Several of our machine-builder customers are making small pick-and-place machines, and they want a ready-made nozzle head: one unit that bolts to their lift axis, picks up a part by vacuum, turns it to its angle and sets it down. What they cobble together now is bulky and leaks. Think 3,000 a year, middle-priced: no luxury, but it can't be the weak point of their machine.

It hangs nozzle down from a NEMA 17 bracket (42 mm square, four M3 on a 31 mm square entering up to 4.5 mm, pilot 22 mm across and 2 mm high). Heads stand in rows, so each gets 48 x 57 mm, 190 mm of length, and a tip at most 65 mm below the bracket. Keep it under 500 g. It takes stock Juki 500-series nozzles (7 mm grooved shank, locating lug), swapped by hand without tools. Vacuum at 0.8 bar and the blow-off puff arrive from above through one 6 mm tube, which mustn't wind up, though the nozzle turns without end. Parts weigh up to 0.5 g. Turn them to within 0.5 degrees, with the tip within 0.2 mm of the axis. The tip should give by 4 mm or more, press with no more than 1.5 N, and survive a 50 N crash onto the board.

We need 0.46 N m of holding torque, and 800 rpm at 24 V. Customers keep their closed-loop stepper drivers: two phases, 200 steps a turn, 1.7 A, 12 to 24 V, current cut by half at rest, 5 V differential feedback with 2,500 pulses a turn and an index. For homing they have a slotted switch above the head that wants a blade reaching 14 mm from the axis. Halls are clean, up to 35 °C. We wind motors, turn, mill, grind and assemble here, and have regular suppliers for presswork, castings, forgings, mouldings, rubber, sheet metal, springs, boards, plating and paint.

---

**What the part and the driver ask for**

The part itself asks for little. A nib with a 0.6 mm bore has 0.283 mm² under 0.08 N/mm², so it holds 0.023 N, or 2.3 g: more than four times the heaviest part. The turning mass is mostly the motor's own rotor. Taken as a solid steel cylinder 25.86 mm across and 27 mm long it has 91 g cm², and about 100 with holder and nozzle. I expect a third of the holding torque, 0.15 N m, to be left at 800 rpm on 24 V. That brings 1e-5 kg m² to 84 rad/s in about 6 ms, so no gearing is needed. The hard demands are endless rotation with air, the narrow plot, and a 50 N crash through a precise spindle.

**Air through the middle of the motor**

A separate spindle beside the motor would leave its centre free for air. On 19 mm bearings next to a 42 mm motor it needs at least 61 mm, and there are 57. A 28 mm motor would fit, but gives about 0.1 N m; geared up to 0.46 it would have to turn at some 3,700 rpm, too fast for a stepper.

So the nozzle sits on the motor's own shaft, which is hollow. Air could enter through a ring chamber round the 10 mm shaft in front, but that takes two rubbing seals. Drag torque grows with the square of the diameter, so against one seal on a 4 mm stem it is 2 x (10/4)², about 12 times as much. A bought rotary fitting at the rear, rated for 1,200 rpm, has that small stem. It takes the 6 mm tube on the axis and lets it stand still. The shaft's bore is 3 mm.

**0.46 N m inside a 42 mm square**

The driver's 200 steps need 50 rotor teeth. Eight stator poles stand 45 degrees apart, which is 6.25 tooth pitches, so each pole is a quarter pitch on from the last. Each has five teeth.

One magnet between two long cups is the simple rotor. A 24 x 12.1 mm ring has 337 mm² of face; two 12.75 mm cups would spread its flux over about 410 mm² of tooth face each. Two magnets and four 6 mm cups fill the same 27 mm, with only about 195 mm² of tooth face a cup. The two magnets oppose each other, so they go in unmagnetised and the finished rotor is magnetised. I estimate 0.52 N m, to be tested, and rate the motor at 0.46.

The air gap is 0.07 mm, from a honed 26 mm bore and a ground rotor. All sheets are 0.5 mm M400-50A. At 62 stator and 48 rotor sheets a head, 330,000 a year, progressive dies that interlock the sheets are the clear choice.

Each pole carries 38 turns of 0.4 mm wire. Four coils hold about 12.8 m, so a phase has 0.0175 x 12.8 / 0.126 = 1.78 ohm. Full current in both phases makes 2 x 1.7² x 1.8 = 10.4 W in cold wire, about 14 W at 115 °C, and half current 2.6 W. PET liners and two moulded PA6-GF30 formers keep the wire off the iron.

**Where a crash goes**

The shaft is stainless 303, nearly non-magnetic; plain steel would lead the magnets' flux past the air gap. It runs in two 6800 bearings, 38 mm apart between centres.

One bearing must be fixed and the other sprung. If the spring stood at the rear, a 50 N crash would beat its 30 N and shift the shaft. So the rear bearing lies against a solid shoulder of the rear cap, and the wave washer is in front. Its 30 N still exceeds the roughly 18 N that should free a nozzle. If someone pushes the air tube in harder, the washer goes flat after 0.25 mm.

The crash passes through the nozzle's 1 mm cross pin, at 50 / (2 x 0.785) = 32 MPa, then through nozzle body, holder, shaft shoulder, rear bearing and cap. The nib's end sees 50 / 0.50 = 100 MPa. Four M3 tie screws return the load to the front cap, 12.5 N each.

The stack's length varies by up to half a sheet, so a shim, 0.3 mm nominal, is chosen for each motor to give the washer its room.

**Reading the angle round an air passage**

A magnet on the shaft's end with a sensor behind it is cheap, but the air fitting has that end. A reflective disc with a hole in it goes round the shaft instead: 625 lines, interpolated to 2,500 pulses, plus index. Its turned aluminium hub stops on a shoulder of the shaft, which sets the reading gap at 0.75 mm. With the washer flat it is 0.5 mm, the lower limit of the reader's 0.5 to 1.0 mm; a thick board would lessen it, so the tolerances must be added up.

The homing flag is 0.5 mm sheet steel, laser-cut, with a bent tang. The tang, the hub's set screw and one of the holder's three lie on two flats in line on the shaft, so blade, index and nozzle key stand alike on every head.

**Gripping a stock nozzle**

A set screw on the shank would need a tool. Three 2.5 mm balls under a rubber ring do not. They bear on the 30 degree flank of the nozzle's groove and draw it home, with an estimated 6 N. A 1.3 mm notch takes the 1.28 mm lug. The holder is turned brass on the shaft's stepped nose. An O-ring of 1.2 mm cord is squeezed into the 1.0 mm between shaft end and shank, which keeps air from the ball and screw holes.

I choose the 503 nozzle, bought whole. Its tip has 4.5 mm of stroke on a spring of about 0.098 N/mm, compressed by 7.8 to 12.3 mm: 0.76 to 1.2 N. The vacuum draws the tip in with 7.0 mm² x 0.08 = 0.56 N, so it stays out.

**Caps, covers and leads**

Both caps need a deep ring pocket for the coil ends, which would be slow to mill 3,000 times. They are die-cast in A380, with seats, spigots and faces machined. Cover and connector hood are moulded in PA6-GF30.

A ring board joins the coils and sends four leads to a 12-way connector; the encoder board sends eight. The connector is trapped under the hood on the motor's side, with its mouth along the shaft, so the plug and its cable run along the motor and not out sideways.

**Assembly and service**

The stator is stacked, honed, lined and wound on its own. The cups and magnets are pressed and bonded on the shaft, ground and magnetised, and then take their bearings. Shim, washer, rotor and rear cap follow, closed by the tie screws. Encoder board, code wheel, cover, connector and hood go on next, then flag, fitting and holder. Nozzle, fitting, flag and holder can be changed without opening the motor.

**Check against the brief**

- Plot: met, 42.1 mm over the label by 51.2 mm over the hood and the two warning labels, for 48 x 57.
- Length and tip: met, 172.3 mm of 190 and 58.5 mm of 65.
- Mass: met, about 450 g of 500.
- Bracket: met, four M3 on 31 mm and a 22 x 2 mm pilot. A stack half a sheet short brings the tie screws 0.25 mm forward, and a long screw adds 0.5. With their ends right at the 4.5 mm that a host screw may enter, the depth would be missed by up to 0.75 mm, so they stand 0.8 mm behind it. The depth is gauged on every head. Each tie screw has 2.7 mm of thread in the front cap, and at worst 2.7 - 0.75 = 1.95 mm, of which about 1.5 mm is full thread. That puts some 8 mm² of the alloy in shear, good for 8 x 185 = 1,480 N. Tightened to 0.4 N m, a screw pulls about 0.4 / (0.2 x 0.003) = 670 N.
- Tube and endless turning: met, a 6 mm port on a swivel rated for 1,200 rpm against 800. Its leak at 0.8 bar of vacuum and its seal's life aren't shown: the supplier must be asked, and both tested.
- Stock nozzles, by hand: to be tested. The groove must be measured on samples before the holder is bored, and the pull checked.
- Part of 0.5 g: met for a straight lift, by the sum above. Parts gripped off centre, and the sliding tip's small leak, are to be tested.
- Angle within 0.5 degrees: to be tested. Play gives 0.10 at the cross pin and 0.11 at the lug, each way; the motor's step error comes on top.
- Tip within 0.2 mm: to be tested. Play adds about 0.04 mm when all faces seat. If holder and shank both tilt through their 0.02 mm of play, it nears 0.2 mm, so every head is checked for run-out. The shaft's own comes on top, so the holder's fit must be made closer.
- Stroke: met, 4.5 mm for 4.
- Press: met with the spring alone, 1.2 N at full stroke. Blow-off adds 7.0 mm² x 0.1 = 0.7 N for each bar, so pressing deep during a puff of 0.8 bar makes 1.76 N: missed. The manual must ask for a regulator before the blow-off valve that holds the puff to 0.2 bar, for 1.2 + 0.14 = 1.34 N, which leaves a tenth for the spring's scatter; that force, and whether so weak a puff frees the part, are to be tested. Whether customers can fit the regulator is still open.
- Crash of 50 N: met for a straight push: even unhardened, 420 stainless yields at about 345 MPa, or 200 in shear, against the 100 and 32 above; a slanting blow is to be tested.
- Torque and speed: to be tested. The 0.07 mm gap leaves little for eccentric fits.
- Driver and feedback: met for 200 steps and 2,500 pulses with index. The differential output is missed so far: the encoder board has no line driver in the model yet, and one must be chosen and placed.
- Homing blade: met, 14 mm.
- Heat at 35 °C: missed if full current lasts, otherwise to be tested. Held at full current, I expect a rise of up to 80 K, to 115 °C, above the 105 °C of many small plugs. At rest on half current it is a quarter of that, 20 K, so the head relies on the driver's cut. Lasting full current could also burn a hand changing the nozzle. Every plug and socket is therefore specified for 125 °C; whether the encoder's pair, with its 1 mm pitch, can be had so in its drawn size is still to be asked. The encoder's reading chip stands only 115 °C and the air fitting's limit is still to be asked for, so both must be measured under lasting full current. The chip has no margin there: one rated higher must be found, or the buyer asked whether such current can be ruled out. Two warning labels say to let a hot head cool before the nozzle is changed. One is on the hood and one on the side opposite, since in a row 48 mm apart the type label faces the next head. The supplier's answers and both measurements hold up the release.
- Price: not costed.

design.py (build123d, millimetres) builds the pieces and their assembly, and ends with product, the parts list, where each made piece names the folder of its shop programs. Its other words: bodies: what moves as one, the first standing still; joins: how the copies of a body hold; joints: a tree, each at 0 in the pose drawn; flexible: thin and springy; stops: copies that meet at the end of a range; springs: their two ends; cables: drawn only; order: each copy with the way it comes from, and how far; show: about six seconds of the product at work; stands: false if it is held, hung or bolted down; mounted: what a wall, door or bench holds; part_of: the larger machine; in_place: wound, tied or threaded where it sits; yearly: how many are made in a year; spec: the ratings, loads, sizes and flows of such a product; aside: pushed off its place meanwhile; drives: what moves each axis; tools: tool points with their payload. Part 1 of 2:

FILE: design.py
"""Pick-and-place nozzle head: a closed-loop NEMA 17 hollow-shaft stepper with a ball-lock holder
a sprung vacuum nozzle, a homing flag and a rotary air fitting.

The head is laid out in its own frame: Z along the shaft toward the tip, 0 at the mounting face;
X toward the connector; Y toward the label. A name that ends in _Z is a station along the shaft."""
import math

from build123d import *

UP = (Align.CENTER, Align.CENTER, Align.MIN)
DOWN = (Align.CENTER, Align.CENTER, Align.MAX)

# ---- Frame and mounting face, NEMA 17
FRAME, CORNER = 42, 4
BOLT_SQUARE, MOUNT_THREAD, MOUNT_DEPTH = 31, 3, 4.5
PILOT_D, PILOT_H = 22, 2
FRONT_CAP_L, REAR_CAP_L, COVER_L = 8, 9, 20
LEAD_IN, EDGE_BREAK, ROOT_R = 0.3, 0.1, 0.5  # chamfer of bores and shaft ends, and of narrow shoulders; inside radius of castings and mouldings

# ---- Stator: 8 poles of 5 teeth
SHEET, STATOR_SHEETS = 0.5, 62
CORE_STEEL = "electrical steel M400-50A"  # stator and rotor; the strip comes with its insulating coat
STACK_L = SHEET * STATOR_SHEETS
STACK_CORNER_D, STACK_BLEND = 50, 2
BORE_D, AIR_GAP = 26, 0.07  # between the honed bore and the ground rotor
POLES, POLE_TEETH, ROTOR_TEETH = 8, 5, 50
POLE_W, SHOE_W, SHOE_BACK, YOKE = 3, 7.2, 14.4, 18.6  # shoe's back and yoke from the axis
GULLET_D, GULLET_SINK = 1, 0.1  # round gaps between the teeth
SLOT_R, TIE_HOLE_D = 0.4, 3.4
LOCK_D, LOCK_H, LOCK_GRIP, LOCK_R, LOCK_SPREAD = 1.6, 0.25, 0.02, 21.8, 9.5  # half-sheared interlocks
STACK_FRONT_Z = -FRONT_CAP_L
STACK_REAR_Z = STACK_FRONT_Z - STACK_L
STACK_MID_Z = STACK_FRONT_Z - STACK_L / 2
MOTOR_REAR_Z = STACK_REAR_Z - REAR_CAP_L
LABEL_L, LABEL_W, LABEL_R, LABEL_T, LABEL_Z = 26, 16, 1.5, 0.1, -24.7
WARNING_L, WARNING_W, WARNING_SETBACK = 18, 14, 15  # the setback runs from the hood's mouth to the label's middle

# ---- Liners, formers and coils: 38 turns of 0.4 mm wire a pole, 1.8 ohm a phase
FORMER_WALL, FORMER_H, FORMER_SKIRT, FORMER_PLAY, FORMER_DRAFT = 0.8, 3.8, 2.5, 0.05, 0.6
LINER_T, LINER_R, LINER_LIP = 0.2, 0.3, 2.6  # film between the coils and the iron
RIM_OUT = YOKE - FORMER_PLAY
RIM_IN = RIM_OUT - FORMER_WALL
GUARD_IN, GUARD_W = 13.8, 8.4
GUARD_OUT = GUARD_IN + FORMER_WALL
SADDLE_W = POLE_W + 2 * (LINER_T + FORMER_PLAY + FORMER_WALL)
POST_D, PEG_D, PEG_H, PEG_R, PEGS = 2.2, 1.25, 1.1, 18.3, 4
COIL_BUILD, COIL_W, WIRE_D = 2.8, 3, 0.4
COIL_R = (GUARD_OUT + RIM_IN) / 2

# ---- Rotor: cup, magnet, two cups, magnet, cup; each cup leaves the die as one interlocked stack
ROTOR_D = BORE_D - 2 * AIR_GAP
ROTOR_SHEET, CUP_SHEETS, CUP_BORE = SHEET, 12, 12
CUP_LOCKS, CUP_LOCK_D, CUP_LOCK_R = 5, 1.2, 10.4  # half-sheared interlocks
MAGNET_D, MAGNET_BORE, MAGNET_T = 24, 12.1, 1.5
CUP_L = CUP_SHEETS * ROTOR_SHEET
ROTOR_L = 4 * CUP_L + 2 * MAGNET_T
ROTOR_REAR_Z = STACK_MID_Z - ROTOR_L / 2
ROTOR_FRONT_Z = ROTOR_REAR_Z + ROTOR_L
RELIEF_D, RELIEF_R, RELIEFS = 3.4, 9, 10  # five teeth apart: they lower the inertia, and the press clocks a cup by any of them

# ---- Shaft and bearings: thrust on the nozzle goes through the rear bearing into the rear cap's shoulder
SHAFT_D, SHAFT_REAR_Z, NOSE_Z, TAIL_D = 10, -78.5, 18.2, 9
SHAFT_BORE, SHAFT_FRONT_Z = 3, 26.5
JOURNAL_D = SHAFT_D + 0.005  # k5 in the 6800 bearings
SHAFT_END_D = SHAFT_D - 0.03  # eased for the bearings to slide on
CUP_SEAT_D, CUP_LEAD_D = CUP_BORE + 0.03, CUP_BORE - 0.05  # r6 in the cups, and the land that starts them square
STOP_D, STOP_L, ABUTMENT_D, BEARING_GAP = 13.6, 2, 12.5, 3  # the collar that stops the cups, and its step for the rear bearing
TAIL_PLAY = 0.005  # g5 in the encoder hub
PORT_THREAD, PORT_DEPTH = 5, 8  # M5 air port
NOSE_D, NOSE_PLAY = 8, 0.02  # the end in the holder is stepped down, so that the set screws have 3 mm of thread
WAIST_D, WAIST_W = 7, 3.2  # takes the set screws' points and their burrs
FLAT_ANGLE, TAIL_FLAT, NOSE_FLAT = 270, 4, 3  # two flats in line, from the axis: they clock flag, code wheel and holder, and hold the shaft for the fitting
LIP_ROOT_D, LIP_D, LIP_H, LIP_LAND = 3.8, 4.2, 0.9, 0.2  # half dovetail round the bore: the nozzle seal's inner wall and keeper
BEARING_D, BEARING_W, BEARING_SPLIT_D, BEARING_RIM_D = 19, 5, 12.9, 16  # 6800
RACE_PITCH_D, RACE_BALL_D = 14.5, 2.4
WASHER_GAP, WASHER_PRESS, WASHER_T, WASHER_D, WASHER_BORE, WASHER_WAVES = 0.5, 0.1, 0.25, 18.6, 14.6, 3  # at the front bearing
SHIM_BORE, SHIM_D, SHIM_T = 13, BEARING_D - 0.1, 0.3  # DIN 988, under the wave washer: it takes up the scatter of the stack's length
FRONT_BEARING_Z = ROTOR_FRONT_Z + BEARING_GAP
REAR_BEARING_Z = ROTOR_REAR_Z - BEARING_GAP - BEARING_W
SHIM_Z = FRONT_BEARING_Z + BEARING_W + WASHER_GAP

# ---- End caps, measured from their faces on the stack
CAP_DRAFT, CORE_DRAFT, CAP_BLEND = 1, 2.5, 0.5
POCKET, POCKET_R, POCKET_FILLET = 18.9, 1.5, 1  # room for the end turns
FRONT_POCKET_H, REAR_POCKET_H = 5.4, 6.4  # the rear one leaves 1.8 over the coil board for its solder joints
SPIGOT_D, SPIGOT_H, HUB_D = BORE_D - 0.02, 1, 26.6
SHOULDER_D = 16.4
FRONT_SEAT_H = SHIM_Z + SHIM_T - STACK_FRONT_Z
REAR_SEAT_H = STACK_REAR_Z - REAR_BEARING_Z
PIT_D, PIT_H = 2, 0.5  # take the first sheet's interlocks
TIE_L, TIE_WELL_D = 40, 5.8
TIE_SLACK = 0.8  # keeps a long screw in a short stack clear of the host's; the heads stand 0.3 out of the cap, 1.2 short of the encoder board
TIE_SEAT_Z = -MOUNT_DEPTH - TIE_SLACK - TIE_L
BOSS_D, BOSS_H, BOSS_R, SMALL_THREAD, SMALL_SCREW_L = 5, 1.5, 16, 2.5, 6
COVER_BOSS_ANGLES, BOARD_BOSS_ANGLES = (90, 270), (45, 225)
BACKING_D, BACKING_AT = 2.5, (10.5, -14.3)  # backs the board under the encoder socket
DOWEL_D, DOWEL_H, DOWEL_PAD_D, DOWEL_PLAY = 2, 1.2, 4, 0.05  # milled pegs that locate the encoder board
DOWEL_SPOTS = [(-9.5, 14.5), (-15.3, -6.3)]
WINDOW_W, WINDOW_L, WINDOW_R, WINDOW_FROM = 5.2, 11.4, 1.1, 3.6  # for the motor socket

# ---- Boards, sockets and encoder
COIL_BOARD_T, COIL_BOARD_OUT, COIL_BOARD_BORE, PEG_HOLE_D = 0.8, 18.4, 27.6, 1.4
COIL_BOARD_Z = STACK_REAR_Z - FORMER_H
COIL_PAD_R, COIL_PAD_ANGLE, COIL_PAD_HOLE = 16.9, 18.5, 0.6
COIL_PAD_SHIFT = 8  # degrees: the four pads next to the motor socket stand aside, 2 mm clear for the iron
MOTOR_SOCKET, MOTOR_SOCKET_X, MOTOR_PITCH, MOTOR_WAYS = (4.4, 9.9, 6), 16.1, 2, 4
BOARD_W, BOARD_T, BOARD_CORNER, BOARD_BORE, BOARD_HOLE_D = 36, 1.6, 2.5, 11, 2.7
BOARD_Z = MOTOR_REAR_Z - BOSS_H
BOARD_TOP_Z = BOARD_Z - BOARD_T
SIGNAL_SOCKET, SIGNAL_SOCKET_AT, SIGNAL_PITCH, SIGNAL_WAYS = (2.9, 10, 4.3), (11, -12.5), 1, 8
SOCKET_WALL, SOCKET_FLOOR, PLUG_PROUD, PLUG_GRIP = 0.5, 1.2, 1.8, 0.04
READER, TRACK_R, READER_GAP = (3.4, 4, 1), 7.95, 0.75  # 625 lines, interpolated to 2500; the shaft's shoulder sets the gap
DISC_D, DISC_BORE, DISC_T, DISC_PLAY = 20, 12, 0.3, 0.01
DISC_Z = BOARD_TOP_Z - READER[2] - READER_GAP
DISC_HUB_D, DISC_HUB_L, DISC_SCREW_AT = 18, 6.4, 3.4

# ---- Encoder cover
COVER_WALL, COVER_DRAFT, COVER_BLEND, COVER_BORE = 1.8, 0.6, 0.25, 10
WELL_D, WELL_WALL, WELL_FLOOR, WELL_HOLE_D, BOSS_PLAY = 5.6, 1.3, 2, 2.9, 0.2
LEAD_GAP_W, LEAD_GAP_H = 14, 13  # the leads pass into the hood
RIB_W, RIB_IN, RIB_FROM = 4.4, 16.4, 7  # take the hood's screws

# ---- Connector hood
HOOD_L, HOOD_W, HOOD_H, HOOD_FRONT_Z = 28.5, 26, 9, -34.3
HOOD_WALL, HOOD_BEVEL, HOOD_CORNER, HOOD_SLOPE, HOOD_DRAFT = 1.3, 1.5, 0.8, (3.3, 4), 1
NOTCH_W, NOTCH_FLOOR, NOTCH_WALL = 5.4, 4.8, 0.9
HOOD_SCREW_ZS, HOOD_SCREW_Y = (-41.4, -57.4), 10.7
HOOD_THREAD, HOOD_SCREW_L, HOOD_HOLE_D = 2, 8, 2.4  # M2 in the rear cap
RIB_SCREW_L, RIB_PILOT_D = 9, 1.7  # thread-forming, in the cover's ribs
LATCH_W, LATCH_L = 6, 4.6  # bay for the latch of the host's plug
CATCH_W, CATCH_H, CATCH_FROM, CATCH_TO, CATCH_RAMP = 2.5, 1, 0.6, 2.8, 30  # the latch rides over this lug on the connector and hooks behind it
PORT_W, PORT_H, PORT_L, PORT_R, PORT_PLAY = 13.8, 6, 12, 1.5, 0.1  # 12 ways in two rows
PORT_PITCH, EAR_W, EAR_T, EAR_H = 2, 17, 2.6, 4  # the ears lie between the hood's front wall and its screw bosses

# ---- Homing flag and rotary fitting; the fitting's stations run back from its hexagon's face
GASKET_D, GASKET_T = 7.5, 0.5
FLAG_T, FLAG_W, FLAG_REACH, FLAG_HOLE_D, FLAG_CORNER, FLAG_ANGLE = 0.5, 8, 14, 5.2, 0.5, 50
TANG_W, TANG_H, TANG_R, TANG_PLAY, TANG_ROOT = 4, 3.5, 0.4, 0.05, 3.4  # bent down on the shaft's flat
FLAG_Z = SHAFT_REAR_Z - GASKET_T - FLAG_T
FITTING_Z = FLAG_Z - GASKET_T
HEX_AF, HEX_L, HEX_ANGLE, STUD_L = 8, 5, 45, 6.5
SWIVEL_D, SWIVEL_BORE, SWIVEL_END, SWIVEL_BEARING_D, SWIVEL_BEARING_FROM = 4, 2.5, 16, 8, 7.5
SLEEVE_D, SLEEVE_NOSE_D, SLEEVE_FROM, SLEEVE_STEP = 13, 12, 5.8, 7.7
BARREL_D, BARREL_FROM, BARREL_TO, NECK_D, NECK_TO = 14, 9.6, 19.2, 12.4, 31.4
SEAM_W, SEAM_DEPTH = 0.6, 0.3  # grooves behind the sleeve's rolled rim and behind the barrel
RELEASE_D, RELEASE_FROM, RELEASE_TO, TUBE_D = 11.2, 32.2, 33.8, 6
RELEASE_STEM_D, RELEASE_STEM_FROM, RELEASE_BEAD_D, RELEASE_BEAD_L, TUBE_STOP = 8, 26, 9, 1.2, 18

# ---- Holder: three-ball socket for a nozzle of the Juki 500 pattern
HOLDER_D, HOLDER_REAR_Z, HOLDER_FRONT_Z = 14, NOSE_Z, 35.2
HOLDER_STEP_Z = SHAFT_FRONT_Z + 0.1  # the holder seats on the shaft's shoulder, not on this step
SET_THREAD, SET_L, SET_Z, SET_ANGLES = 3, 4, 21.6, (30, 150, FLAT_ANGLE)
RING_BORE, RING_CORD, RING_GROOVE_W, RING_Z = 10, 3, 3.4, 29.9
RING_FREE_BORE = 8.5  # stretched, it draws the nozzle home with about 6 N and lets it go at about 18 N
SEAL_FREE_BORE, SEAL_CORD = 3.5, 1.2  # stretched over the shaft's lip and squeezed 17% by the nozzle, it keeps the air from the ball and screw holes
SOCKET_D, BALL_D, BALL_HOLE_D, BALL_SEAT_R, BALL_R = 7, 2.5, 2.6, 3.45, 4.25  # the balls are greased, and stand 0.8 into the empty socket; a nozzle lifts them clear of their lips
BALL_ANGLES = (90, 210, 330)
KEY_NOTCH_W, KEY_NOTCH_H, KEY_ANGLE = 1.3, 2.2, 154

# ---- Nozzle: a stock Juki 503, 31 x 16, with the 7 mm shank of the 500 series
SHANK_D, SHANK_REAR_Z, SHANK_END_D, NECK_GROOVE_D, RAMP_ANGLE = SOCKET_D - 0.02, 27.5, 5.9, 5.8, 30
KEY_W, KEY_H, KEY_LEAD = KEY_NOTCH_W - 0.02, 1.8, 0.4  # solid lug on the body's shoulder
BODY_D, FLANGE_Z = 10, 39.6
FLANGE_D, FLANGE_T, DOME_D, DOME_FLATS, DOME_R, DOME_Z = 16, 1.4, 11.4, 10.4, 1.8, 45.7
STEM_D, STEM_Z, SPRING_WELL_D = 7, 43.1, 4.2
STEM_GROOVE_D, STEM_GROOVE_W, STEM_GROOVE_Z = 6, 1.5, 40.4  # keys the moulded flange
GUIDE_D, GUIDE_PLAY, TRAVEL = 3, 0.01, 4.5  # lapped
GUIDE_PIN_Z, GUIDE_PIN_ANGLE, PIN_MOUTH_D = 37.2, 180, 1.6
PIN_D, PIN_L, PIN_GRIP, SLOT_PLAY = 1, 9.4, 0.01, 0.005  # hard cross pin, pressed dry into both walls, through two slots of the tip
TUBE_OD, TUBE_BORE, TUBE_REAR_Z, SLOT_W = GUIDE_D - GUIDE_PLAY, 2.3, 32.2, PIN_D + SLOT_PLAY
CONE_D, CONE_Z, NIB_Z, TIP_Z, NIB_D, NIB_BORE = 2.5, 52.3, 57.7, 58.5, 1, 0.6
THROAT_D, THROAT_Z = 1.1, 55  # step between the two bores
COLLAR_D, COLLAR_NOSE_D, COLLAR_Z = 4.1, 3, 50.9
COLLAR_SEAT_D = 2  # neck that keys the moulded collar
SPRING_D, SPRING_WIRE, SPRING_COILS = 3.8, 0.25, 8
SPRING_FREE = 15.6  # 0.75 to 1.2 N over the stroke; the vacuum draws the tip in with 0.56 N
SPRING_L = COLLAR_Z - STEM_Z


# ---- Places
AXIS = Location(Plane((0, 0, FRAME / 2), x_dir=(0, 1, 0), z_dir=(1, 0, 0)))


def polar(r, angle):
    return r * math.cos(math.radians(angle)), r * math.sin(math.radians(angle))


def forward(z, x=0, y=0, turn=0):
    """A piece whose z points toward the tip."""
    return AXIS * Pos(x, y, z) * Rot(Z=turn)


def backward(z, x=0, y=0, turn=0):
    """A piece whose z points toward the fitting: it is turned over about X."""
    return forward(z, x, y, turn) * Rot(X=180)


def radial(z, r, angle, y=0):
    """A piece whose z points away from the shaft, and whose x runs along it."""
    return forward(z, turn=angle) * Location(Plane((r, y, 0), x_dir=(0, 0, 1), z_dir=(1, 0, 0)))


def spoke(z, angle):
    """A plane through the axis at height z, looking outward at that angle."""
    return Plane((0, 0, z), x_dir=(0, 0, 1), z_dir=(*polar(1, angle), 0))


def spot(x, y, z):
    """A point of the head's frame in the product's."""
    return [z, x, y + FRAME / 2]


POLE_ANGLES = [k * 360 / POLES for k in range(POLES)]
TIE_SPOTS = [(x * BOLT_SQUARE / 2, y * BOLT_SQUARE / 2) for x in (1, -1) for y in (1, -1)]
LOCK_SPOTS = [polar(LOCK_R, a + side * LOCK_SPREAD) for a in POLE_ANGLES[1::2] for side in (-1, 1)]
PEG_SPOTS = [polar(PEG_R, 180 / POLES + k * 360 / PEGS) for k in range(PEGS)]
COIL_END_ANGLES = [a + side * COIL_PAD_ANGLE for a in POLE_ANGLES for side in (-1, 1)]
COIL_PAD_ANGLES = [a + COIL_PAD_SHIFT * {1: 1, 2: 1, 0: -1, 2 * POLES - 1: -1}.get(k, 0) for k, a in enumerate(COIL_END_ANGLES)]
COIL_PADS = [polar(COIL_PAD_R, a) for a in COIL_PAD_ANGLES]
COVER_SPOTS = [polar(BOSS_R, a) for a in COVER_BOSS_ANGLES]
BOARD_SPOTS = [polar(BOSS_R, a) for a in BOARD_BOSS_ANGLES]
HOOD_SPOTS = [(z, side * HOOD_SCREW_Y) for z in HOOD_SCREW_ZS for side in (-1, 1)]


def over(spots):
    """The same spots on a piece that is turned over."""
    return [(x, -y) for x, y in spots]


# ---- Shared sketches
def frame_outline(inset=0, blend=CAP_BLEND):
    with BuildSketch() as outline:
        Rectangle(FRAME - 2 * inset, FRAME - 2 * inset)
        chamfer(outline.vertices(), CORNER - inset * (2 - math.sqrt(2)))
        fillet(outline.vertices(), blend)
    return outline.sketch


def octagon(apothem, radius):
    with BuildSketch() as outline:
        RegularPolygon(apothem, POLES, major_radius=False, rotation=180 / POLES)
        fillet(outline.vertices(), radius)
    return outline.sketch


def half_section(*points):
    """A closed (radius, z) profile to revolve about z."""
    with BuildSketch(Plane.XZ) as section:
        Polygon(*points, align=None)
    return section.sketch


def tube_section(bore, outside, z0, z1, edge=0):
    with BuildSketch(Plane.XZ) as section:
        with Locations(((bore + outside) / 4, (z0 + z1) / 2)):
            Rectangle((outside - bore) / 2, z1 - z0)
        if edge:
            chamfer(section.vertices(), edge)
    return section.sketch


def point_length(d, angle=118):
    """The length of a drill's point."""
    return d / 2 / math.tan(math.radians(angle / 2))


# ---- Stator
def on_pole_flank(corner):
    """Whether a slot's corner lies on the side of a pole or of its shoe."""
    offsets = [abs(corner.Y * cos - corner.X * sin) for cos, sin in (polar(1, a) for a in POLE_ANGLES)]
    return any(math.isclose(2 * offset, width, abs_tol=0.001) for offset in offsets for width in (POLE_W, SHOE_W))


def stator_slots(bore=BORE_D):
    """The eight winding slots and the toothed bore, as one opening."""
    pitch = 360 / ROTOR_TEETH
    with BuildSketch() as opening:
        add(octagon(YOKE, POCKET_R))
        with PolarLocations(YOKE, POLES):
            Rectangle(2 * (YOKE - SHOE_BACK), POLE_W, mode=Mode.SUBTRACT)
        with PolarLocations(SHOE_BACK, POLES):
            Rectangle(SHOE_BACK - BORE_D / 2 + 1, SHOE_W, align=(Align.MAX, Align.CENTER), mode=Mode.SUBTRACT)
        Circle(bore / 2)
        fillet([v for v in opening.vertices() if math.hypot(v.X, v.Y) > SHOE_BACK and on_pole_flank(v)], SLOT_R)
        with Locations(*[polar(BORE_D / 2 + GULLET_SINK, a + (k - (POLE_TEETH - 2) / 2) * pitch) for a in POLE_ANGLES for k in range(POLE_TEETH - 1)]):
            Circle(GULLET_D / 2)
    return opening.sketch


def stator_outline():
    with BuildSketch() as outline:
        Rectangle(FRAME, FRAME)
        Circle(STACK_CORNER_D / 2, mode=Mode.INTERSECT)
        fillet(outline.vertices(), STACK_BLEND)
    return outline.sketch


def interlocks(sheet, spots, size):
    """The sheet with its half-shears: a pit below and a peg above."""
    with BuildPart() as locked:
        add(sheet)
        with Locations(*spots):
            Cylinder(size / 2, SHEET + LOCK_H, align=UP)
            Cylinder((size - LOCK_GRIP) / 2, LOCK_H, align=UP, mode=Mode.SUBTRACT)
    return locked.part


def make_stator_lamination():
    with BuildPart() as sheet:
        with BuildSketch():
            add(stator_outline())
            add(stator_slots(), mode=Mode.SUBTRACT)
            with Locations(*TIE_SPOTS):
                Circle(TIE_HOLE_D / 2, mode=Mode.SUBTRACT)
        extrude(amount=SHEET)
    return interlocks(sheet.part, LOCK_SPOTS, LOCK_D)


def make_coil_former():
    with BuildPart() as former:
        # Rim and the guards that keep the end turns off the rotor
        extrude(octagon(RIM_OUT, POCKET_R), FORMER_H, taper=FORMER_DRAFT)
        extrude(octagon(RIM_IN, POCKET_R - FORMER_WALL), FORMER_H, taper=-FORMER_DRAFT, mode=Mode.SUBTRACT)
        with BuildSketch():
            with PolarLocations(GUARD_IN + FORMER_WALL / 2, POLES):
                Rectangle(FORMER_WALL, GUARD_W)
        extrude(amount=FORMER_H, taper=FORMER_DRAFT)
        # Saddles over the poles, with skirts that reach into the slots
        with PolarLocations(COIL_R, POLES):
            Box(RIM_IN - GUARD_OUT + FORMER_WALL, SADDLE_W, FORMER_WALL, align=UP)
        with BuildSketch():
            with PolarLocations(COIL_R + SLOT_R / 2, POLES):
                Rectangle(RIM_IN - GUARD_OUT, SADDLE_W)
                Rectangle(RIM_IN - GUARD_OUT, SADDLE_W - 2 * FORMER_WALL, mode=Mode.SUBTRACT)
        extrude(amount=-FORMER_SKIRT)
        # Posts and pegs for the coil board
        with BuildSketch():
            with Locations(*PEG_SPOTS):
                Circle(POST_D / 2)
        extrude(amount=FORMER_H, taper=FORMER_DRAFT)
        with Locations(*PEG_SPOTS):
            Cylinder(PEG_D / 2, FORMER_H + PEG_H, align=UP)
        chamfer(former.edges().group_by(Axis.Z)[-1], 0.2)
    return former.part


LINER_CORNER_Y = (YOKE - POCKET_R) * math.tan(math.radians(180 / POLES))


def make_slot_liner():
    """It lines the slot between the pole on x and the next one."""
    half = 180 / POLES
    with BuildPart() as liner:
        with BuildSketch():
            with BuildLine():
                for inset in (0, LINER_T):
                    back, side, yoke = SHOE_BACK + inset, POLE_W / 2 + inset, YOKE - inset
                    bend, radius = POCKET_R - inset, LINER_R + LINER_T - inset
                    FilletPolyline((back, POLE_W / 2 + LINER_LIP), (back, side), (yoke, side), (yoke, LINER_CORNER_Y), radius=radius)
                    CenterArc((YOKE - POCKET_R, LINER_CORNER_Y), bend, 0, half)
                Line((SHOE_BACK, POLE_W / 2 + LINER_LIP), (SHOE_BACK + LINER_T, POLE_W / 2 + LINER_LIP))
                middle = Vector(YOKE - POCKET_R, LINER_CORNER_Y)
                Line(middle + polar(POCKET_R, half), middle + polar(POCKET_R - LINER_T, half))
            make_face()
        extrude(amount=STACK_L / 2, both=True)
        mirror(about=Plane.XZ.rotated((0, 0, half)))
    return liner.part


def make_coil():
    with BuildPart() as coil:
        with BuildSketch(Plane.YZ):
            RectangleRounded(SADDLE_W + 2 * COIL_BUILD, STACK_L + 2 * (FORMER_WALL + COIL_BUILD), COIL_BUILD)
            Rectangle(SADDLE_W, STACK_L + 2 * FORMER_WALL, mode=Mode.SUBTRACT)
        extrude(amount=COIL_W / 2, both=True)
    return coil.part


def make_label(length=LABEL_L, width=LABEL_W):
    with BuildPart() as label:
        with BuildSketch():
            RectangleRounded(length, width, LABEL_R)
        extrude(amount=LABEL_T)
    return label.part


def make_warning_label():
    """Printed with the sign for a hot surface and: let the head cool before you change the nozzle."""
    return make_label(WARNING_L, WARNING_W)


# ---- Rotor
def rotor_outline(diameter=ROTOR_D):
    """The teeth stand a quarter pitch off the holes, so a cup turned over is offset by half a pitch."""
    with BuildSketch() as outline:
        Circle(diameter / 2)
        with PolarLocations(ROTOR_D / 2 - GULLET_SINK, ROTOR_TEETH, start_angle=90 / ROTOR_TEETH):
            Circle(GULLET_D / 2, mode=Mode.SUBTRACT)
    return outline.sketch


RELIEF_SPOTS = [polar(RELIEF_R, (k + 0.5) * 360 / RELIEFS) for k in range(RELIEFS)]
CUP_LOCK_SPOTS = [polar(CUP_LOCK_R, k * 360 / CUP_LOCKS) for k in range(CUP_LOCKS)]


def rotor_blank():
    with BuildPart() as sheet:
        with BuildSketch():
            add(rotor_outline())
            Circle(CUP_BORE / 2, mode=Mode.SUBTRACT)
            with Locations(*RELIEF_SPOTS):
                Circle(RELIEF_D / 2, mode=Mode.SUBTRACT)
        extrude(amount=ROTOR_SHEET)
    return sheet.part


def make_rotor_lamination():
    return interlocks(rotor_blank(), CUP_LOCK_SPOTS, CUP_LOCK_D)


def make_rotor_end_lamination():
    """Pierced where the others have pegs: it ends a cup flat, and shows which way up the cup lies."""
    with BuildPart() as sheet:
        add(rotor_blank())
        with Locations(*CUP_LOCK_SPOTS):
            Cylinder((CUP_LOCK_D - LOCK_GRIP) / 2, ROTOR_SHEET, align=UP, mode=Mode.SUBTRACT)
    return sheet.part


def make_rotor_magnet():
    """Its north face is the upper one."""
    with BuildPart() as magnet:
        revolve(tube_section(MAGNET_BORE, MAGNET_D, 0, MAGNET_T), Axis.Z)
    return magnet.part


# The shaft's steps from the rear: diameter, and the station where each begins
SHAFT_STEPS = [(TAIL_D - TAIL_PLAY, SHAFT_REAR_Z), (SHAFT_END_D, DISC_Z), (JOURNAL_D, REAR_BEARING_Z), (ABUTMENT_D, REAR_BEARING_Z + BEARING_W),
               (STOP_D, ROTOR_REAR_Z - STOP_L), (CUP_SEAT_D, ROTOR_REAR_Z), (CUP_LEAD_D, ROTOR_FRONT_Z), (JOURNAL_D, FRONT_BEARING_Z),
               (SHAFT_END_D, FRONT_BEARING_Z + BEARING_W), (NOSE_D - NOSE_PLAY, NOSE_Z)]
SHAFT_SPANS = [(size, z, end) for (size, z), end in zip(SHAFT_STEPS, [z for _, z in SHAFT_STEPS[1:]] + [SHAFT_FRONT_Z])]
TAIL_FLAT_Z = DISC_Z - DISC_SCREW_AT + WAIST_W / 2
LIP_Z = SHAFT_FRONT_Z + LIP_H


def make_shaft():
    bore = SHAFT_BORE / 2
    outside = [(size / 2, z) for size, *ends in SHAFT_SPANS for z in ends]
    lip = [(LIP_ROOT_D / 2, SHAFT_FRONT_Z), (LIP_D / 2, LIP_Z - LIP_LAND), (LIP_D / 2, LIP_Z)]
    with BuildPart() as shaft:
        revolve(half_section((bore, SHAFT_REAR_Z), *outside, *lip, (bore, LIP_Z)), Axis.Z)
        for z, edge in ((SHAFT_REAR_Z, LEAD_IN), (DISC_Z, EDGE_BREAK), (FRONT_BEARING_Z, LEAD_IN), (NOSE_Z, LEAD_IN), (SHAFT_FRONT_Z, LEAD_IN)):
            chamfer(shaft.edges().filter_by_position(Axis.Z, z - 0.01, z + 0.01).sort_by(SortBy.RADIUS)[-1], edge)
        revolve(tube_section(WAIST_D, SHAFT_D, SET_Z - WAIST_W / 2, SET_Z + WAIST_W / 2), Axis.Z, mode=Mode.SUBTRACT)
        with Locations((0, 0, SHAFT_REAR_Z)):
            Cylinder(PORT_THREAD / 2, PORT_DEPTH, align=UP, mode=Mode.SUBTRACT)
        for height, z0, z1 in ((TAIL_FLAT, SHAFT_REAR_Z, TAIL_FLAT_Z), (NOSE_FLAT, SET_Z - WAIST_W / 2, SET_Z + WAIST_W / 2)):
            with Locations(spoke((z0 + z1) / 2, FLAT_ANGLE).offset(height)):
                Box(z1 - z0, SHAFT_D, SHAFT_D, align=UP, mode=Mode.SUBTRACT)
    return shaft.part


def make_bearing_inner_ring():
    with BuildPart() as ring:
        revolve(tube_section(SHAFT_D, BEARING_SPLIT_D, 0, BEARING_W), Axis.Z)
        with Locations((0, 0, BEARING_W / 2)):
            Torus(RACE_PITCH_D / 2, RACE_BALL_D / 2 + 0.02, mode=Mode.SUBTRACT)
    return ring.part


def make_bearing_outer_ring():
    """With its balls and shields."""
    with BuildPart() as ring:
        revolve(tube_section(BEARING_RIM_D, BEARING_D, 0, BEARING_W), Axis.Z)
        revolve(tube_section(BEARING_SPLIT_D + 0.1, BEARING_RIM_D, 0.3, BEARING_W - 0.3), Axis.Z)
        with Locations((0, 0, BEARING_W / 2)):
            Torus(RACE_PITCH_D / 2, RACE_BALL_D / 2)
    return ring.part


def make_wave_washer():
    """Its crests press on the shim and on the bearing's outer ring."""
    rise, angles = WASHER_GAP + 2 * WASHER_PRESS - WASHER_T, range(0, 360, 10)
    with BuildPart() as washer:
        with BuildLine() as rims:
            for size in (WASHER_BORE, WASHER_D):
                Spline(*[(*polar(size / 2, a), rise * math.sin(math.radians(WASHER_WAVES * a / 2)) ** 2) for a in angles], periodic=True)
        add(Solid.extrude(Face.make_surface_from_curves(*rims.edges()), (0, 0, WASHER_T)))
    return washer.part


def make_shim():
    with BuildPart() as shim:
        revolve(tube_section(SHIM_BORE, SHIM_D, 0, SHIM_T), Axis.Z)
    return shim.part


# ---- End caps
def cap_pocket(depth):
    """The cored ring between a cap's wall and its bearing hub."""
    with BuildPart() as pocket:
        extrude(octagon(POCKET, POCKET_R), depth, taper=CORE_DRAFT)
        Cone(HUB_D / 2, HUB_D / 2 + depth * math.tan(math.radians(CORE_DRAFT)), depth, align=UP, mode=Mode.SUBTRACT)
        fillet(pocket.edges().group_by(Axis.Z)[-1], POCKET_FILLET)
    return pocket.part


def bearing_seat(depth, through):
    """Seat for a 6800 bearing, H7, with a shoulder for its outer ring."""
    seat, shoulder = BEARING_D / 2, SHOULDER_D / 2
    return half_section((0, -SPIGOT_H), (seat + LEAD_IN, -SPIGOT_H), (seat, LEAD_IN - SPIGOT_H), (seat, depth), (shoulder, depth), (shoulder, through), (0, through))


def make_front_cap():
    with BuildPart() as cap:
        extrude(frame_outline(), FRONT_CAP_L, taper=CAP_DRAFT)
        add(cap_pocket(FRONT_POCKET_H), mode=Mode.SUBTRACT)
        Cylinder(SPIGOT_D / 2, SPIGOT_H, align=DOWN)
        with Locations((0, 0, FRONT_CAP_L)):
            Cylinder(PILOT_D / 2, PILOT_H, align=UP)  # NEMA 17 pilot
        ends = cap.edges().group_by(Axis.Z)
        chamfer(ends[0] + ends[-1], LEAD_IN)
        revolve(bearing_seat(FRONT_SEAT_H, FRONT_CAP_L + PILOT_H), Axis.Z, mode=Mode.SUBTRACT)
        with Locations(*TIE_SPOTS):  # NEMA 17 mounting holes; the tie screws take their rear ends
            Cylinder(MOUNT_THREAD / 2, FRONT_CAP_L, align=UP, mode=Mode.SUBTRACT)
        with Locations(*LOCK_SPOTS):
            Cylinder(PIT_D / 2, PIT_H, align=UP, mode=Mode.SUBTRACT)
    return cap.part


TIE_SEAT_H = STACK_REAR_Z - TIE_SEAT_Z
CAP_PILOT_H = STACK_REAR_Z - HOOD_SCREW_ZS[0]
PILOT_DEPTH = RIB_SCREW_L - NOTCH_FLOOR + 2


def hood_pilots(height, d):
    """Holes for the hood's screws, on the connector's side."""
    with BuildSketch(Plane.YZ.offset(FRAME / 2)) as pilots:
        with Locations((-HOOD_SCREW_Y, height), (HOOD_SCREW_Y, height)):
            Circle(d / 2)
    return pilots.sketch


def rear_cap_skin(boss_h=BOSS_H, pad_h=BOSS_H):
    """The rear cap's outside; it is cast with higher bosses and pads."""
    with BuildPart() as skin:
        extrude(frame_outline(), REAR_CAP_L, taper=CAP_DRAFT)
        fillet(skin.edges().group_by(Axis.Z)[-1], LEAD_IN)
        for spots, size, height in ((COVER_SPOTS + BOARD_SPOTS, BOSS_D, boss_h), ([BACKING_AT], BACKING_D, boss_h), (DOWEL_SPOTS, DOWEL_PAD_D, pad_h)):
            with BuildSketch(Plane.XY.offset(REAR_CAP_L)):
                with Locations(*over(spots)):
                    Circle(size / 2)
            extrude(amount=height, taper=CORE_DRAFT)
        rear_face = skin.faces().filter_by_position(Axis.Z, REAR_CAP_L - 0.01, REAR_CAP_L + 0.01).sort_by(SortBy.AREA)[-1]
        fillet([edge for root in rear_face.inner_wires() for edge in root.edges()], ROOT_R)
    return skin.part


def make_rear_cap():
    with BuildPart() as cap:
        add(rear_cap_skin())
        with Locations(*[(x, y, REAR_CAP_L + BOSS_H) for x, y in over(DOWEL_SPOTS)]):
            Cylinder(DOWEL_D / 2, DOWEL_H, align=UP)
        chamfer(cap.edges().group_by(Axis.Z)[-1], LEAD_IN)
        add(cap_pocket(REAR_POCKET_H), mode=Mode.SUBTRACT)
        Cylinder(SPIGOT_D / 2, SPIGOT_H, align=DOWN)
        chamfer(cap.edges().group_by(Axis.Z)[0], LEAD_IN)
        revolve(bearing_seat(REAR_SEAT_H, REAR_CAP_L), Axis.Z, mode=Mode.SUBTRACT)
        with Locations(*TIE_SPOTS):
            Cylinder(TIE_HOLE_D / 2, REAR_CAP_L, align=UP, mode=Mode.SUBTRACT)
        with Locations(*[(x, y, TIE_SEAT_H) for x, y in TIE_SPOTS]):
            Cylinder(TIE_WELL_D / 2, REAR_CAP_L, align=UP, mode=Mode.SUBTRACT)
        with Locations(*[(x, y, REAR_POCKET_H - POCKET_FILLET) for x, y in over(COVER_SPOTS + BOARD_SPOTS)]):
            Cylinder(SMALL_THREAD / 2, REAR_CAP_L, align=UP, mode=Mode.SUBTRACT)
        with BuildSketch(Plane.XY.offset(WINDOW_FROM)):
            with Locations((MOTOR_SOCKET_X, 0)):
                RectangleRounded(WINDOW_W, WINDOW_L, WINDOW_R)
        extrude(amount=REAR_CAP_L, mode=Mode.SUBTRACT)
        extrude(hood_pilots(CAP_PILOT_H, HOOD_THREAD), -PILOT_DEPTH, mode=Mode.SUBTRACT)
    return cap.part


# ---- Boards and encoder; their z points toward the fitting
def coil_board_outline():
    with BuildSketch() as outline:
        add(octagon(COIL_BOARD_OUT, POCKET_R))
        Circle(COIL_BOARD_BORE / 2, mode=Mode.SUBTRACT)
    return outline.sketch


def make_coil_board():
    with BuildPart() as board:
        extrude(coil_board_outline(), COIL_BOARD_T)
        with Locations(*PEG_SPOTS):
            Cylinder(PEG_HOLE_D / 2, COIL_BOARD_T, align=UP, mode=Mode.SUBTRACT)
        with Locations(*COIL_PADS):
            Cylinder(COIL_PAD_HOLE / 2, COIL_BOARD_T, align=UP, mode=Mode.SUBTRACT)
    return board.part


def encoder_board_outline():
    with BuildSketch() as outline:
        Rectangle(BOARD_W, BOARD_W)
        chamfer(outline.vertices(), BOARD_CORNER)
        with Locations(*[polar(BOSS_R + WELL_D / 2, a) for a in COVER_BOSS_ANGLES]):  # bays for the cover's wells
            SlotCenterToCenter(WELL_D, WELL_D + 2 * WELL_WALL + 1.2, rotation=90, mode=Mode.SUBTRACT)
        with Locations((MOTOR_SOCKET_X + 1, 0)):  # bay for the motor plug
            RectangleRounded(WINDOW_W + 2, WINDOW_L, WINDOW_R, mode=Mode.SUBTRACT)
        Circle(BOARD_BORE / 2, mode=Mode.SUBTRACT)
    return outline.sketch


def make_encoder_board():
    with BuildPart() as board:
        extrude(encoder_board_outline(), BOARD_T)
        with Locations(*over(BOARD_SPOTS)):
            Cylinder(BOARD_HOLE_D / 2, BOARD_T, align=UP, mode=Mode.SUBTRACT)
        with Locations(*over(DOWEL_SPOTS)):
            Cylinder((DOWEL_D + DOWEL_PLAY) / 2, BOARD_T, align=UP, mode=Mode.SUBTRACT)
    return board.part


def socket(size):
    """A shrouded header with a key slot in one long wall."""
    w, l, h = size
    with BuildPart() as shroud:
        Box(w, l, h, align=UP)
        with Locations((0, 0, SOCKET_FLOOR)):
            Box(w - 2 * SOCKET_WALL, l - 2 * SOCKET_WALL, h, align=UP, mode=Mode.SUBTRACT)
        with Locations((-w / 2, 0, h / 2)):
            Box(w, l / 3, h, align=UP, mode=Mode.SUBTRACT)
    return shroud.part


def plug(size):
    """Its plug, with the key; the origin is the socket's."""
    w, l, h = size
    with BuildPart() as housing:
        with Locations((0, 0, SOCKET_FLOOR)):
            Box(w - 2 * SOCKET_WALL + PLUG_GRIP, l - 2 * SOCKET_WALL + PLUG_GRIP, h - SOCKET_FLOOR, align=UP)
        with Locations((-w / 4, 0, h / 2 + 0.1)):
            Box(w / 2, l / 3 - 0.2, h / 2, align=UP)
        with Locations((0, 0, h)):
            Box(w, l, PLUG_PROUD, align=UP)
    return housing.part


def make_motor_socket():
    return socket(MOTOR_SOCKET)


def make_motor_plug():
    return plug(MOTOR_SOCKET)


def make_encoder_socket():
    return socket(SIGNAL_SOCKET)


def make_encoder_plug():
    return plug(SIGNAL_SOCKET)


def make_encoder_reader():
    with BuildPart() as reader:
        Box(*READER, align=UP)
    return reader.part


def make_encoder_disc():
    with BuildPart() as disc:
        revolve(tube_section(DISC_BORE, DISC_D, 0, DISC_T), Axis.Z)
    return disc.part


DISC_PILOT_D = DISC_BORE - DISC_PLAY


def make_encoder_hub():
    """Its pilot's end stops on the shaft's shoulder; the disc is bonded with its index in line with the set screw."""
    bore = TAIL_D / 2
    with BuildPart() as hub:
        revolve(half_section((bore, 0), (DISC_PILOT_D / 2, 0), (DISC_PILOT_D / 2, DISC_T), (DISC_HUB_D / 2, DISC_T), (DISC_HUB_D / 2, DISC_HUB_L), (bore, DISC_HUB_L)), Axis.Z)
        chamfer(hub.edges().group_by(Axis.Z)[-1], LEAD_IN)
        chamfer(hub.edges().group_by(Axis.Z)[0].sort_by(SortBy.RADIUS)[0], EDGE_BREAK)
        with BuildSketch(spoke(DISC_SCREW_AT, 0)):
            Circle(SET_THREAD / 2)
        extrude(amount=DISC_HUB_D, mode=Mode.SUBTRACT)
    return hub.part


# ---- Cover; z = 0 is its rim
WELL_SEAT_H = BOSS_H + WELL_FLOOR
COVER_PILOT_H = MOTOR_REAR_Z - HOOD_SCREW_ZS[1]


def cover_room():
    """What the mould's core fills."""
    depth, lean = COVER_L - COVER_WALL, math.tan(math.radians(COVER_DRAFT))
    with BuildPart() as room:
        extrude(frame_outline(COVER_WALL, 1), depth, taper=COVER_DRAFT)
        with Locations(*COVER_SPOTS):
            Cone(WELL_D / 2 + WELL_WALL, WELL_D / 2 + WELL_WALL + depth * lean, depth, align=UP, mode=Mode.SUBTRACT)
        with BuildSketch(Plane.XY.offset(RIB_FROM)):
            with Locations((RIB_IN, -HOOD_SCREW_Y), (RIB_IN, HOOD_SCREW_Y)):
                RectangleRounded(FRAME / 2 - RIB_IN, RIB_W, 0.6, align=(Align.MIN, Align.CENTER))
        extrude(amount=depth, taper=-COVER_DRAFT, mode=Mode.SUBTRACT)
        fillet(room.edges().group_by(Axis.Z)[-1], ROOT_R)
        with BuildSketch(Plane.YZ.offset(RIB_IN)):
            Trapezoid(LEAD_GAP_W, LEAD_GAP_H, 87, align=(Align.CENTER, Align.MIN))
        extrude(amount=FRAME / 2 - RIB_IN)
        with Locations(*COVER_SPOTS):
            Cylinder((BOSS_D + BOSS_PLAY) / 2, BOSS_H, align=UP)
            Cone((BOSS_D + BOSS_PLAY) / 2 + ROOT_R, (BOSS_D + BOSS_PLAY) / 2, ROOT_R, align=UP)  # lead-in, clear of the boss's root
    return room.part


def cover_skin():
    """What the mould's cavity forms: the outside, with the wells for two screws."""
    with BuildPart() as skin:
        extrude(frame_outline(), COVER_L, taper=COVER_DRAFT)
        fillet(skin.edges().group_by(Axis.Z)[-1], COVER_BLEND)
        with BuildSketch(Plane.XY.offset(WELL_SEAT_H)):
            with Locations(*COVER_SPOTS):
                Circle(WELL_D / 2)
        extrude(amount=COVER_L, taper=-COVER_DRAFT, mode=Mode.SUBTRACT)
    return skin.part


def make_cover():
    with BuildPart() as cover:
        add(cover_skin())
        add(cover_room(), mode=Mode.SUBTRACT)
        Cylinder(COVER_BORE / 2, COVER_L, align=UP, mode=Mode.SUBTRACT)
        with Locations(*COVER_SPOTS):
            Cylinder(WELL_HOLE_D / 2, COVER_L, align=UP, mode=Mode.SUBTRACT)
        extrude(hood_pilots(COVER_PILOT_H, RIB_PILOT_D), -PILOT_DEPTH, mode=Mode.SUBTRACT)
    return cover.part


# ---- Hood and connector; z = 0 is the motor's side, x = 0 the hood's mouth
HOOD_HOLES = [(z - HOOD_FRONT_Z, y) for z, y in HOOD_SPOTS]


def hood_form(inset):
    """The hood's outside, or with an inset the room in it."""
    lean, mitre = math.tan(math.radians(HOOD_DRAFT)), inset * math.tan(math.radians(22.5))
    top, half, rear = HOOD_H - inset, HOOD_W / 2 - inset, inset - HOOD_L
    eave, brow = HOOD_H - HOOD_BEVEL - mitre, HOOD_H - HOOD_SLOPE[1] - mitre
    with BuildPart() as form:
        with BuildSketch(Plane.XZ):
            Polygon((rear, 0), (-inset, 0), (-inset - top * lean, top), (HOOD_SLOPE[0] + mitre - HOOD_L, top), (rear + brow * lean, brow), align=None)
        extrude(amount=HOOD_W, both=True)
        with BuildSketch(Plane.YZ):
            Polygon((-half, 0), (half, 0), (half - eave * lean, eave), (half - eave * lean - top + eave, top),
                    (eave * lean + top - eave - half, top), (eave * lean - half, eave), align=None)
        extrude(amount=-HOOD_L, mode=Mode.INTERSECT)
    return form.part


def notch_outlines(width):
    with BuildSketch() as notches:
        for x, y in HOOD_HOLES:
            with Locations((x, y + math.copysign(width / 2, y))):
                SlotCenterToCenter(width, width, rotation=90)
    return notches.sketch


def port_outline(play):
    with BuildSketch(Plane.YZ) as outline:
        Trapezoid(PORT_W + 2 * play, PORT_H + play, 90 - HOOD_DRAFT, align=(Align.CENTER, Align.MIN))
        fillet(outline.vertices().group_by(Axis.Y)[-1], PORT_R + play)
    return outline.sketch


def latch_bay(wall, height):
    with BuildSketch(Plane.XY.offset(height)) as bay:
        RectangleRounded(2 * (LATCH_L + wall), LATCH_W + 2 * wall, ROOT_R + wall)
    return bay.sketch


def hood_room():
    """What the mould's core fills."""
    with BuildPart() as room:
        add(hood_form(HOOD_WALL))
        fillet(room.edges().filter_by(lambda e: e.center().Z > 0), ROOT_R)
        extrude(notch_outlines(NOTCH_W + 2 * NOTCH_WALL), HOOD_H, taper=-HOOD_DRAFT, mode=Mode.SUBTRACT)
        extrude(latch_bay(NOTCH_WALL, PORT_H + PORT_PLAY), HOOD_H, taper=-3 * HOOD_DRAFT, mode=Mode.SUBTRACT)
        extrude(port_outline(PORT_PLAY), -PORT_L)
    return room.part


def hood_skin():
    """What the mould's cavity forms: the outside, with four open counterbores and the latch's bay."""
    with BuildPart() as skin:
        add(hood_form(0))
        with BuildSketch():  # bevels beside the mouth
            with Locations((0, -HOOD_W / 2), (0, HOOD_W / 2)):
                RegularPolygon(HOOD_CORNER, 4)
        extrude(amount=HOOD_H, taper=-HOOD_DRAFT, mode=Mode.SUBTRACT)
        extrude(Pos(Z=NOTCH_FLOOR) * notch_outlines(NOTCH_W), HOOD_H, taper=-HOOD_DRAFT, mode=Mode.SUBTRACT)
        extrude(latch_bay(0, PORT_H), HOOD_H, taper=-3 * HOOD_DRAFT, mode=Mode.SUBTRACT)
    return skin.part


def make_hood():
    with BuildPart() as hood:
        add(hood_skin())
        add(hood_room(), mode=Mode.SUBTRACT)
        with Locations(*HOOD_HOLES):
            Cylinder(HOOD_HOLE_D / 2, HOOD_H, align=UP, mode=Mode.SUBTRACT)
    return hood.part


PORT_PINS = [((k - 2.5) * PORT_PITCH, (PORT_H + row * PORT_PITCH) / 2) for row in (-1, 1) for k in range(6)]
PORT_SETBACK, PORT_MOUTH = 0.3, 6


def make_connector():
    with BuildPart() as port:
        extrude(Pos(X=-PORT_SETBACK) * port_outline(0), PORT_SETBACK - PORT_L)
        with Locations((-HOOD_WALL - 0.15 - EAR_T / 2, 0, 0)):
            Box(EAR_T, EAR_W, EAR_H, align=UP)
        crest = CATCH_FROM + CATCH_H / math.tan(math.radians(CATCH_RAMP))
        with BuildSketch(Plane.XZ):
            Polygon((-CATCH_TO, PORT_H), (-CATCH_FROM, PORT_H), (-crest, PORT_H + CATCH_H), (-CATCH_TO, PORT_H + CATCH_H), align=None)
        extrude(amount=CATCH_W / 2, both=True)
        with BuildSketch(Plane.YZ):
            with Locations((0, PORT_H / 2)):
                RectangleRounded(PORT_W - 1.6, PORT_H - 1.6, 0.8)
            with Locations((0, PORT_H - 0.8)):  # key
                Rectangle(1.2, 1.2, mode=Mode.SUBTRACT)
            with Locations(*PORT_PINS):
                Rectangle(0.5, 0.5, mode=Mode.SUBTRACT)
        extrude(amount=-PORT_MOUTH, mode=Mode.SUBTRACT)
    return port.part


# ---- Flag and rotary fitting
BLADE_ANGLE = FLAG_ANGLE - FLAT_ANGLE
TANG_BEND_X = TAIL_FLAT + TANG_PLAY - TANG_R

def make_flag():
    """Its tang lies on x."""
    with BuildPart() as flag:
        with BuildSketch() as outline:
            Rectangle(FLAG_REACH, FLAG_W, rotation=BLADE_ANGLE, align=(Align.MIN, Align.CENTER))
            fillet(outline.vertices().sort_by_distance((0, 0, 0))[-2:], FLAG_CORNER)
            Circle(TAIL_D / 2)
            with Locations((TANG_ROOT, 0)):
                Rectangle(TAIL_D, TAIL_D, align=(Align.MIN, Align.CENTER), mode=Mode.SUBTRACT)
            Circle(FLAG_HOLE_D / 2, mode=Mode.SUBTRACT)
        extrude(amount=FLAG_T)
        inner = TANG_BEND_X + TANG_R
        with BuildSketch(Plane.XZ):
            with BuildLine():
                FilletPolyline((TANG_ROOT, 0), (inner + FLAG_T, 0), (inner + FLAG_T, TANG_H), radius=TANG_R + FLAG_T)
                FilletPolyline((TANG_ROOT, FLAG_T), (inner, FLAG_T), (inner, TANG_H), radius=TANG_R)
                Line((TANG_ROOT, 0), (TANG_ROOT, FLAG_T))
                Line((inner, TANG_H), (inner + FLAG_T, TANG_H))
            make_face()
        extrude(amount=TANG_W / 2, both=True)
    return flag.part


def make_gasket():
    with BuildPart() as gasket:
        revolve(tube_section(PORT_THREAD, GASKET_D, 0, GASKET_T), Axis.Z)
    return gasket.part


def make_fitting_stud():
    with BuildPart() as stud:
        with BuildSketch():
            RegularPolygon(HEX_AF / 2, 6, major_radius=False)
        extrude(amount=HEX_L)
        revolve(half_section((0, 0), (HEX_AF / 2, 0), (HEX_AF / 2 + 1, 0.6), (HEX_AF / 2 + 1, HEX_L - 0.6), (HEX_AF / 2, HEX_L), (0, HEX_L)), Axis.Z, mode=Mode.INTERSECT)
        Cylinder(PORT_THREAD / 2, STUD_L, align=DOWN)
        Cylinder(SWIVEL_D / 2 + 0.6, SWIVEL_BEARING_FROM, align=UP)
        Cylinder(SWIVEL_D / 2, SWIVEL_END, align=UP)
        chamfer(stud.edges().group_by(Axis.Z)[0], 0.5)
        Cylinder(SWIVEL_BORE / 2, 3 * SWIVEL_END, mode=Mode.SUBTRACT)
    return stud.part


def make_fitting_sleeve():
    """With the swivel's ball bearing and lip seal."""
    running, seat = SWIVEL_D / 2 + 0.02, BARREL_D / 2 - 1.5
    with BuildPart() as sleeve:
        revolve(half_section((SWIVEL_BEARING_D / 2, SLEEVE_FROM), (SLEEVE_NOSE_D / 2, SLEEVE_FROM), (SLEEVE_NOSE_D / 2, SLEEVE_STEP), (SLEEVE_D / 2, SLEEVE_STEP),
                             (SLEEVE_D / 2, BARREL_FROM), (seat, BARREL_FROM), (seat, SWIVEL_END), (running, SWIVEL_END), (running, SWIVEL_BEARING_FROM + 0.02),
                             (SWIVEL_BEARING_D / 2, SWIVEL_BEARING_FROM + 0.02)), Axis.Z)
        circles = sleeve.edges().filter_by(GeomType.CIRCLE)
        fillet(circles.group_by(Axis.Z)[0].sort_by(SortBy.RADIUS)[-1], 0.9)
        fillet(sleeve.edges().filter_by(GeomType.CIRCLE).group_by(SortBy.RADIUS)[-1].sort_by(Axis.Z)[0], 0.3)
        revolve(tube_section(SLEEVE_NOSE_D - 2 * SEAM_DEPTH, SLEEVE_D, SLEEVE_STEP - SEAM_W, SLEEVE_STEP), Axis.Z, mode=Mode.SUBTRACT)
    return sleeve.part


def release_bead():
    return tube_section(TUBE_D + 0.1, RELEASE_BEAD_D, RELEASE_STEM_FROM, RELEASE_STEM_FROM + RELEASE_BEAD_L)


def make_fitting_body():
    """Push-in port for 6 mm tube, with its claw and seal."""
    seat = BARREL_D / 2 - 1.5
    with BuildPart() as body:
        with BuildSketch(Plane.XZ):
            with BuildLine():
                Polyline((NECK_D / 2, BARREL_TO), (NECK_D / 2, NECK_TO - 0.3), (NECK_D / 2 - 0.3, NECK_TO), (RELEASE_STEM_D / 2, NECK_TO), (RELEASE_STEM_D / 2, RELEASE_STEM_FROM),
                         (TUBE_D / 2, RELEASE_STEM_FROM), (TUBE_D / 2, TUBE_STOP), (SWIVEL_D / 2, TUBE_STOP), (SWIVEL_D / 2, SWIVEL_END + 0.5), (SWIVEL_D / 2 + 1, SWIVEL_END + 0.5),
                         (SWIVEL_D / 2 + 1, SWIVEL_END), (seat, SWIVEL_END), (seat, BARREL_FROM), (BARREL_D / 2 - 0.2, BARREL_FROM))
                crown = ThreePointArc((BARREL_D / 2 - 0.2, BARREL_FROM), (BARREL_D / 2, BARREL_FROM + 3.5), (BARREL_D / 2 - 0.3, BARREL_TO - 1))
                TangentArc(crown @ 1, (NECK_D / 2, BARREL_TO), tangent=crown % 1)
            make_face()
        revolve(axis=Axis.Z)
        revolve(release_bead(), Axis.Z, mode=Mode.SUBTRACT)
        revolve(tube_section(NECK_D - 2 * SEAM_DEPTH, BARREL_D, BARREL_TO, BARREL_TO + SEAM_W), Axis.Z, mode=Mode.SUBTRACT)
    return body.part


def make_release_ring():
    with BuildPart() as ring:
        revolve(tube_section(TUBE_D + 0.1, RELEASE_D, RELEASE_FROM, RELEASE_TO), Axis.Z)
        fillet(ring.edges().filter_by(GeomType.CIRCLE).group_by(Axis.Z)[-1], 0.4)
        revolve(tube_section(TUBE_D + 0.1, RELEASE_STEM_D, RELEASE_STEM_FROM, RELEASE_FROM), Axis.Z)
        revolve(release_bead(), Axis.Z)
    return ring.part


# ---- Holder and nozzle; their z is the station on the shaft
def make_holder():
    with BuildPart() as holder:
        revolve(half_section((NOSE_D / 2, HOLDER_REAR_Z), (HOLDER_D / 2, HOLDER_REAR_Z), (HOLDER_D / 2, HOLDER_FRONT_Z), (SOCKET_D / 2, HOLDER_FRONT_Z),
                             (SOCKET_D / 2, HOLDER_STEP_Z), (NOSE_D / 2, HOLDER_STEP_Z)), Axis.Z)
        ends = holder.edges().group_by(Axis.Z)
        chamfer(ends[0] + ends[-1], LEAD_IN)
        revolve(tube_section(RING_BORE, HOLDER_D, RING_Z - RING_GROOVE_W / 2, RING_Z + RING_GROOVE_W / 2), Axis.Z, mode=Mode.SUBTRACT)
        for angle in SET_ANGLES:
            with Locations(spoke(SET_Z, angle)):
                Cylinder(SET_THREAD / 2, HOLDER_D, align=UP, mode=Mode.SUBTRACT)
        for angle in BALL_ANGLES:  # the drill's point leaves a lip that keeps the ball in
            with Locations(spoke(RING_Z, angle).offset(BALL_SEAT_R)):
                Cylinder(BALL_HOLE_D / 2, HOLDER_D, align=UP, mode=Mode.SUBTRACT)
                Cone(0, BALL_HOLE_D / 2, point_length(BALL_HOLE_D), align=DOWN, mode=Mode.SUBTRACT)
        with Locations(Pos(Z=HOLDER_FRONT_Z) * Rot(Z=KEY_ANGLE)):
            Box(HOLDER_D, KEY_NOTCH_W, KEY_NOTCH_H, align=(Align.MIN, Align.CENTER, Align.MAX), mode=Mode.SUBTRACT)
    return holder.part


# The shank's end lifts the balls on one ramp; they bear on another, the groove's rear flank, and draw the nozzle home.
RAMP = math.radians(RAMP_ANGLE)
FLANK_Z = RING_Z - BALL_D / 2 / math.sin(RAMP) + (BALL_R - NECK_GROOVE_D / 2) / math.tan(RAMP)
FLANK_L, END_RAMP_L = ((SHANK_D - size) / 2 / math.tan(RAMP) for size in (NECK_GROOVE_D, SHANK_END_D))
GROOVE_END_Z = RING_Z + 0.5
BALL_LIFT = SHANK_D / 2 + BALL_D / 2 - BALL_R
NOZZLE_PROFILE = [(SHANK_END_D / 2, SHANK_REAR_Z), (SHANK_D / 2, SHANK_REAR_Z + END_RAMP_L), (SHANK_D / 2, FLANK_Z - FLANK_L), (NECK_GROOVE_D / 2, FLANK_Z),
                  (NECK_GROOVE_D / 2, GROOVE_END_Z), (SHANK_D / 2, GROOVE_END_Z + FLANK_L), (SHANK_D / 2, HOLDER_FRONT_Z), (BODY_D / 2, HOLDER_FRONT_Z),
                  (BODY_D / 2, FLANGE_Z), (STEM_D / 2, FLANGE_Z), (STEM_D / 2, STEM_Z - LEAD_IN), (STEM_D / 2 - LEAD_IN, STEM_Z)]


def make_nozzle_body():
    with BuildPart() as body:
        with BuildSketch(spoke(HOLDER_FRONT_Z, KEY_ANGLE)) as lug:
            Rectangle(KEY_H, KEY_W, align=(Align.MAX, Align.CENTER))
            chamfer(lug.vertices().group_by(Axis.X)[0], KEY_LEAD)
        extrude(amount=BODY_D)
        revolve(tube_section(GUIDE_D, BODY_D, SHANK_REAR_Z, STEM_Z), Axis.Z, mode=Mode.INTERSECT)
        revolve(half_section((GUIDE_D / 2, SHANK_REAR_Z), *NOZZLE_PROFILE, (GUIDE_D / 2, STEM_Z)), Axis.Z)
        revolve(tube_section(STEM_GROOVE_D, STEM_D, STEM_GROOVE_Z, STEM_GROOVE_Z + STEM_GROOVE_W), Axis.Z, mode=Mode.SUBTRACT)
        for angle in (GUIDE_PIN_ANGLE, GUIDE_PIN_ANGLE + 180):
            with Locations(spoke(GUIDE_PIN_Z, angle).offset(BODY_D / 2)):
                CounterSinkHole((PIN_D - PIN_GRIP) / 2, PIN_MOUTH_D / 2, BODY_D / 2, 90)
    return body.part
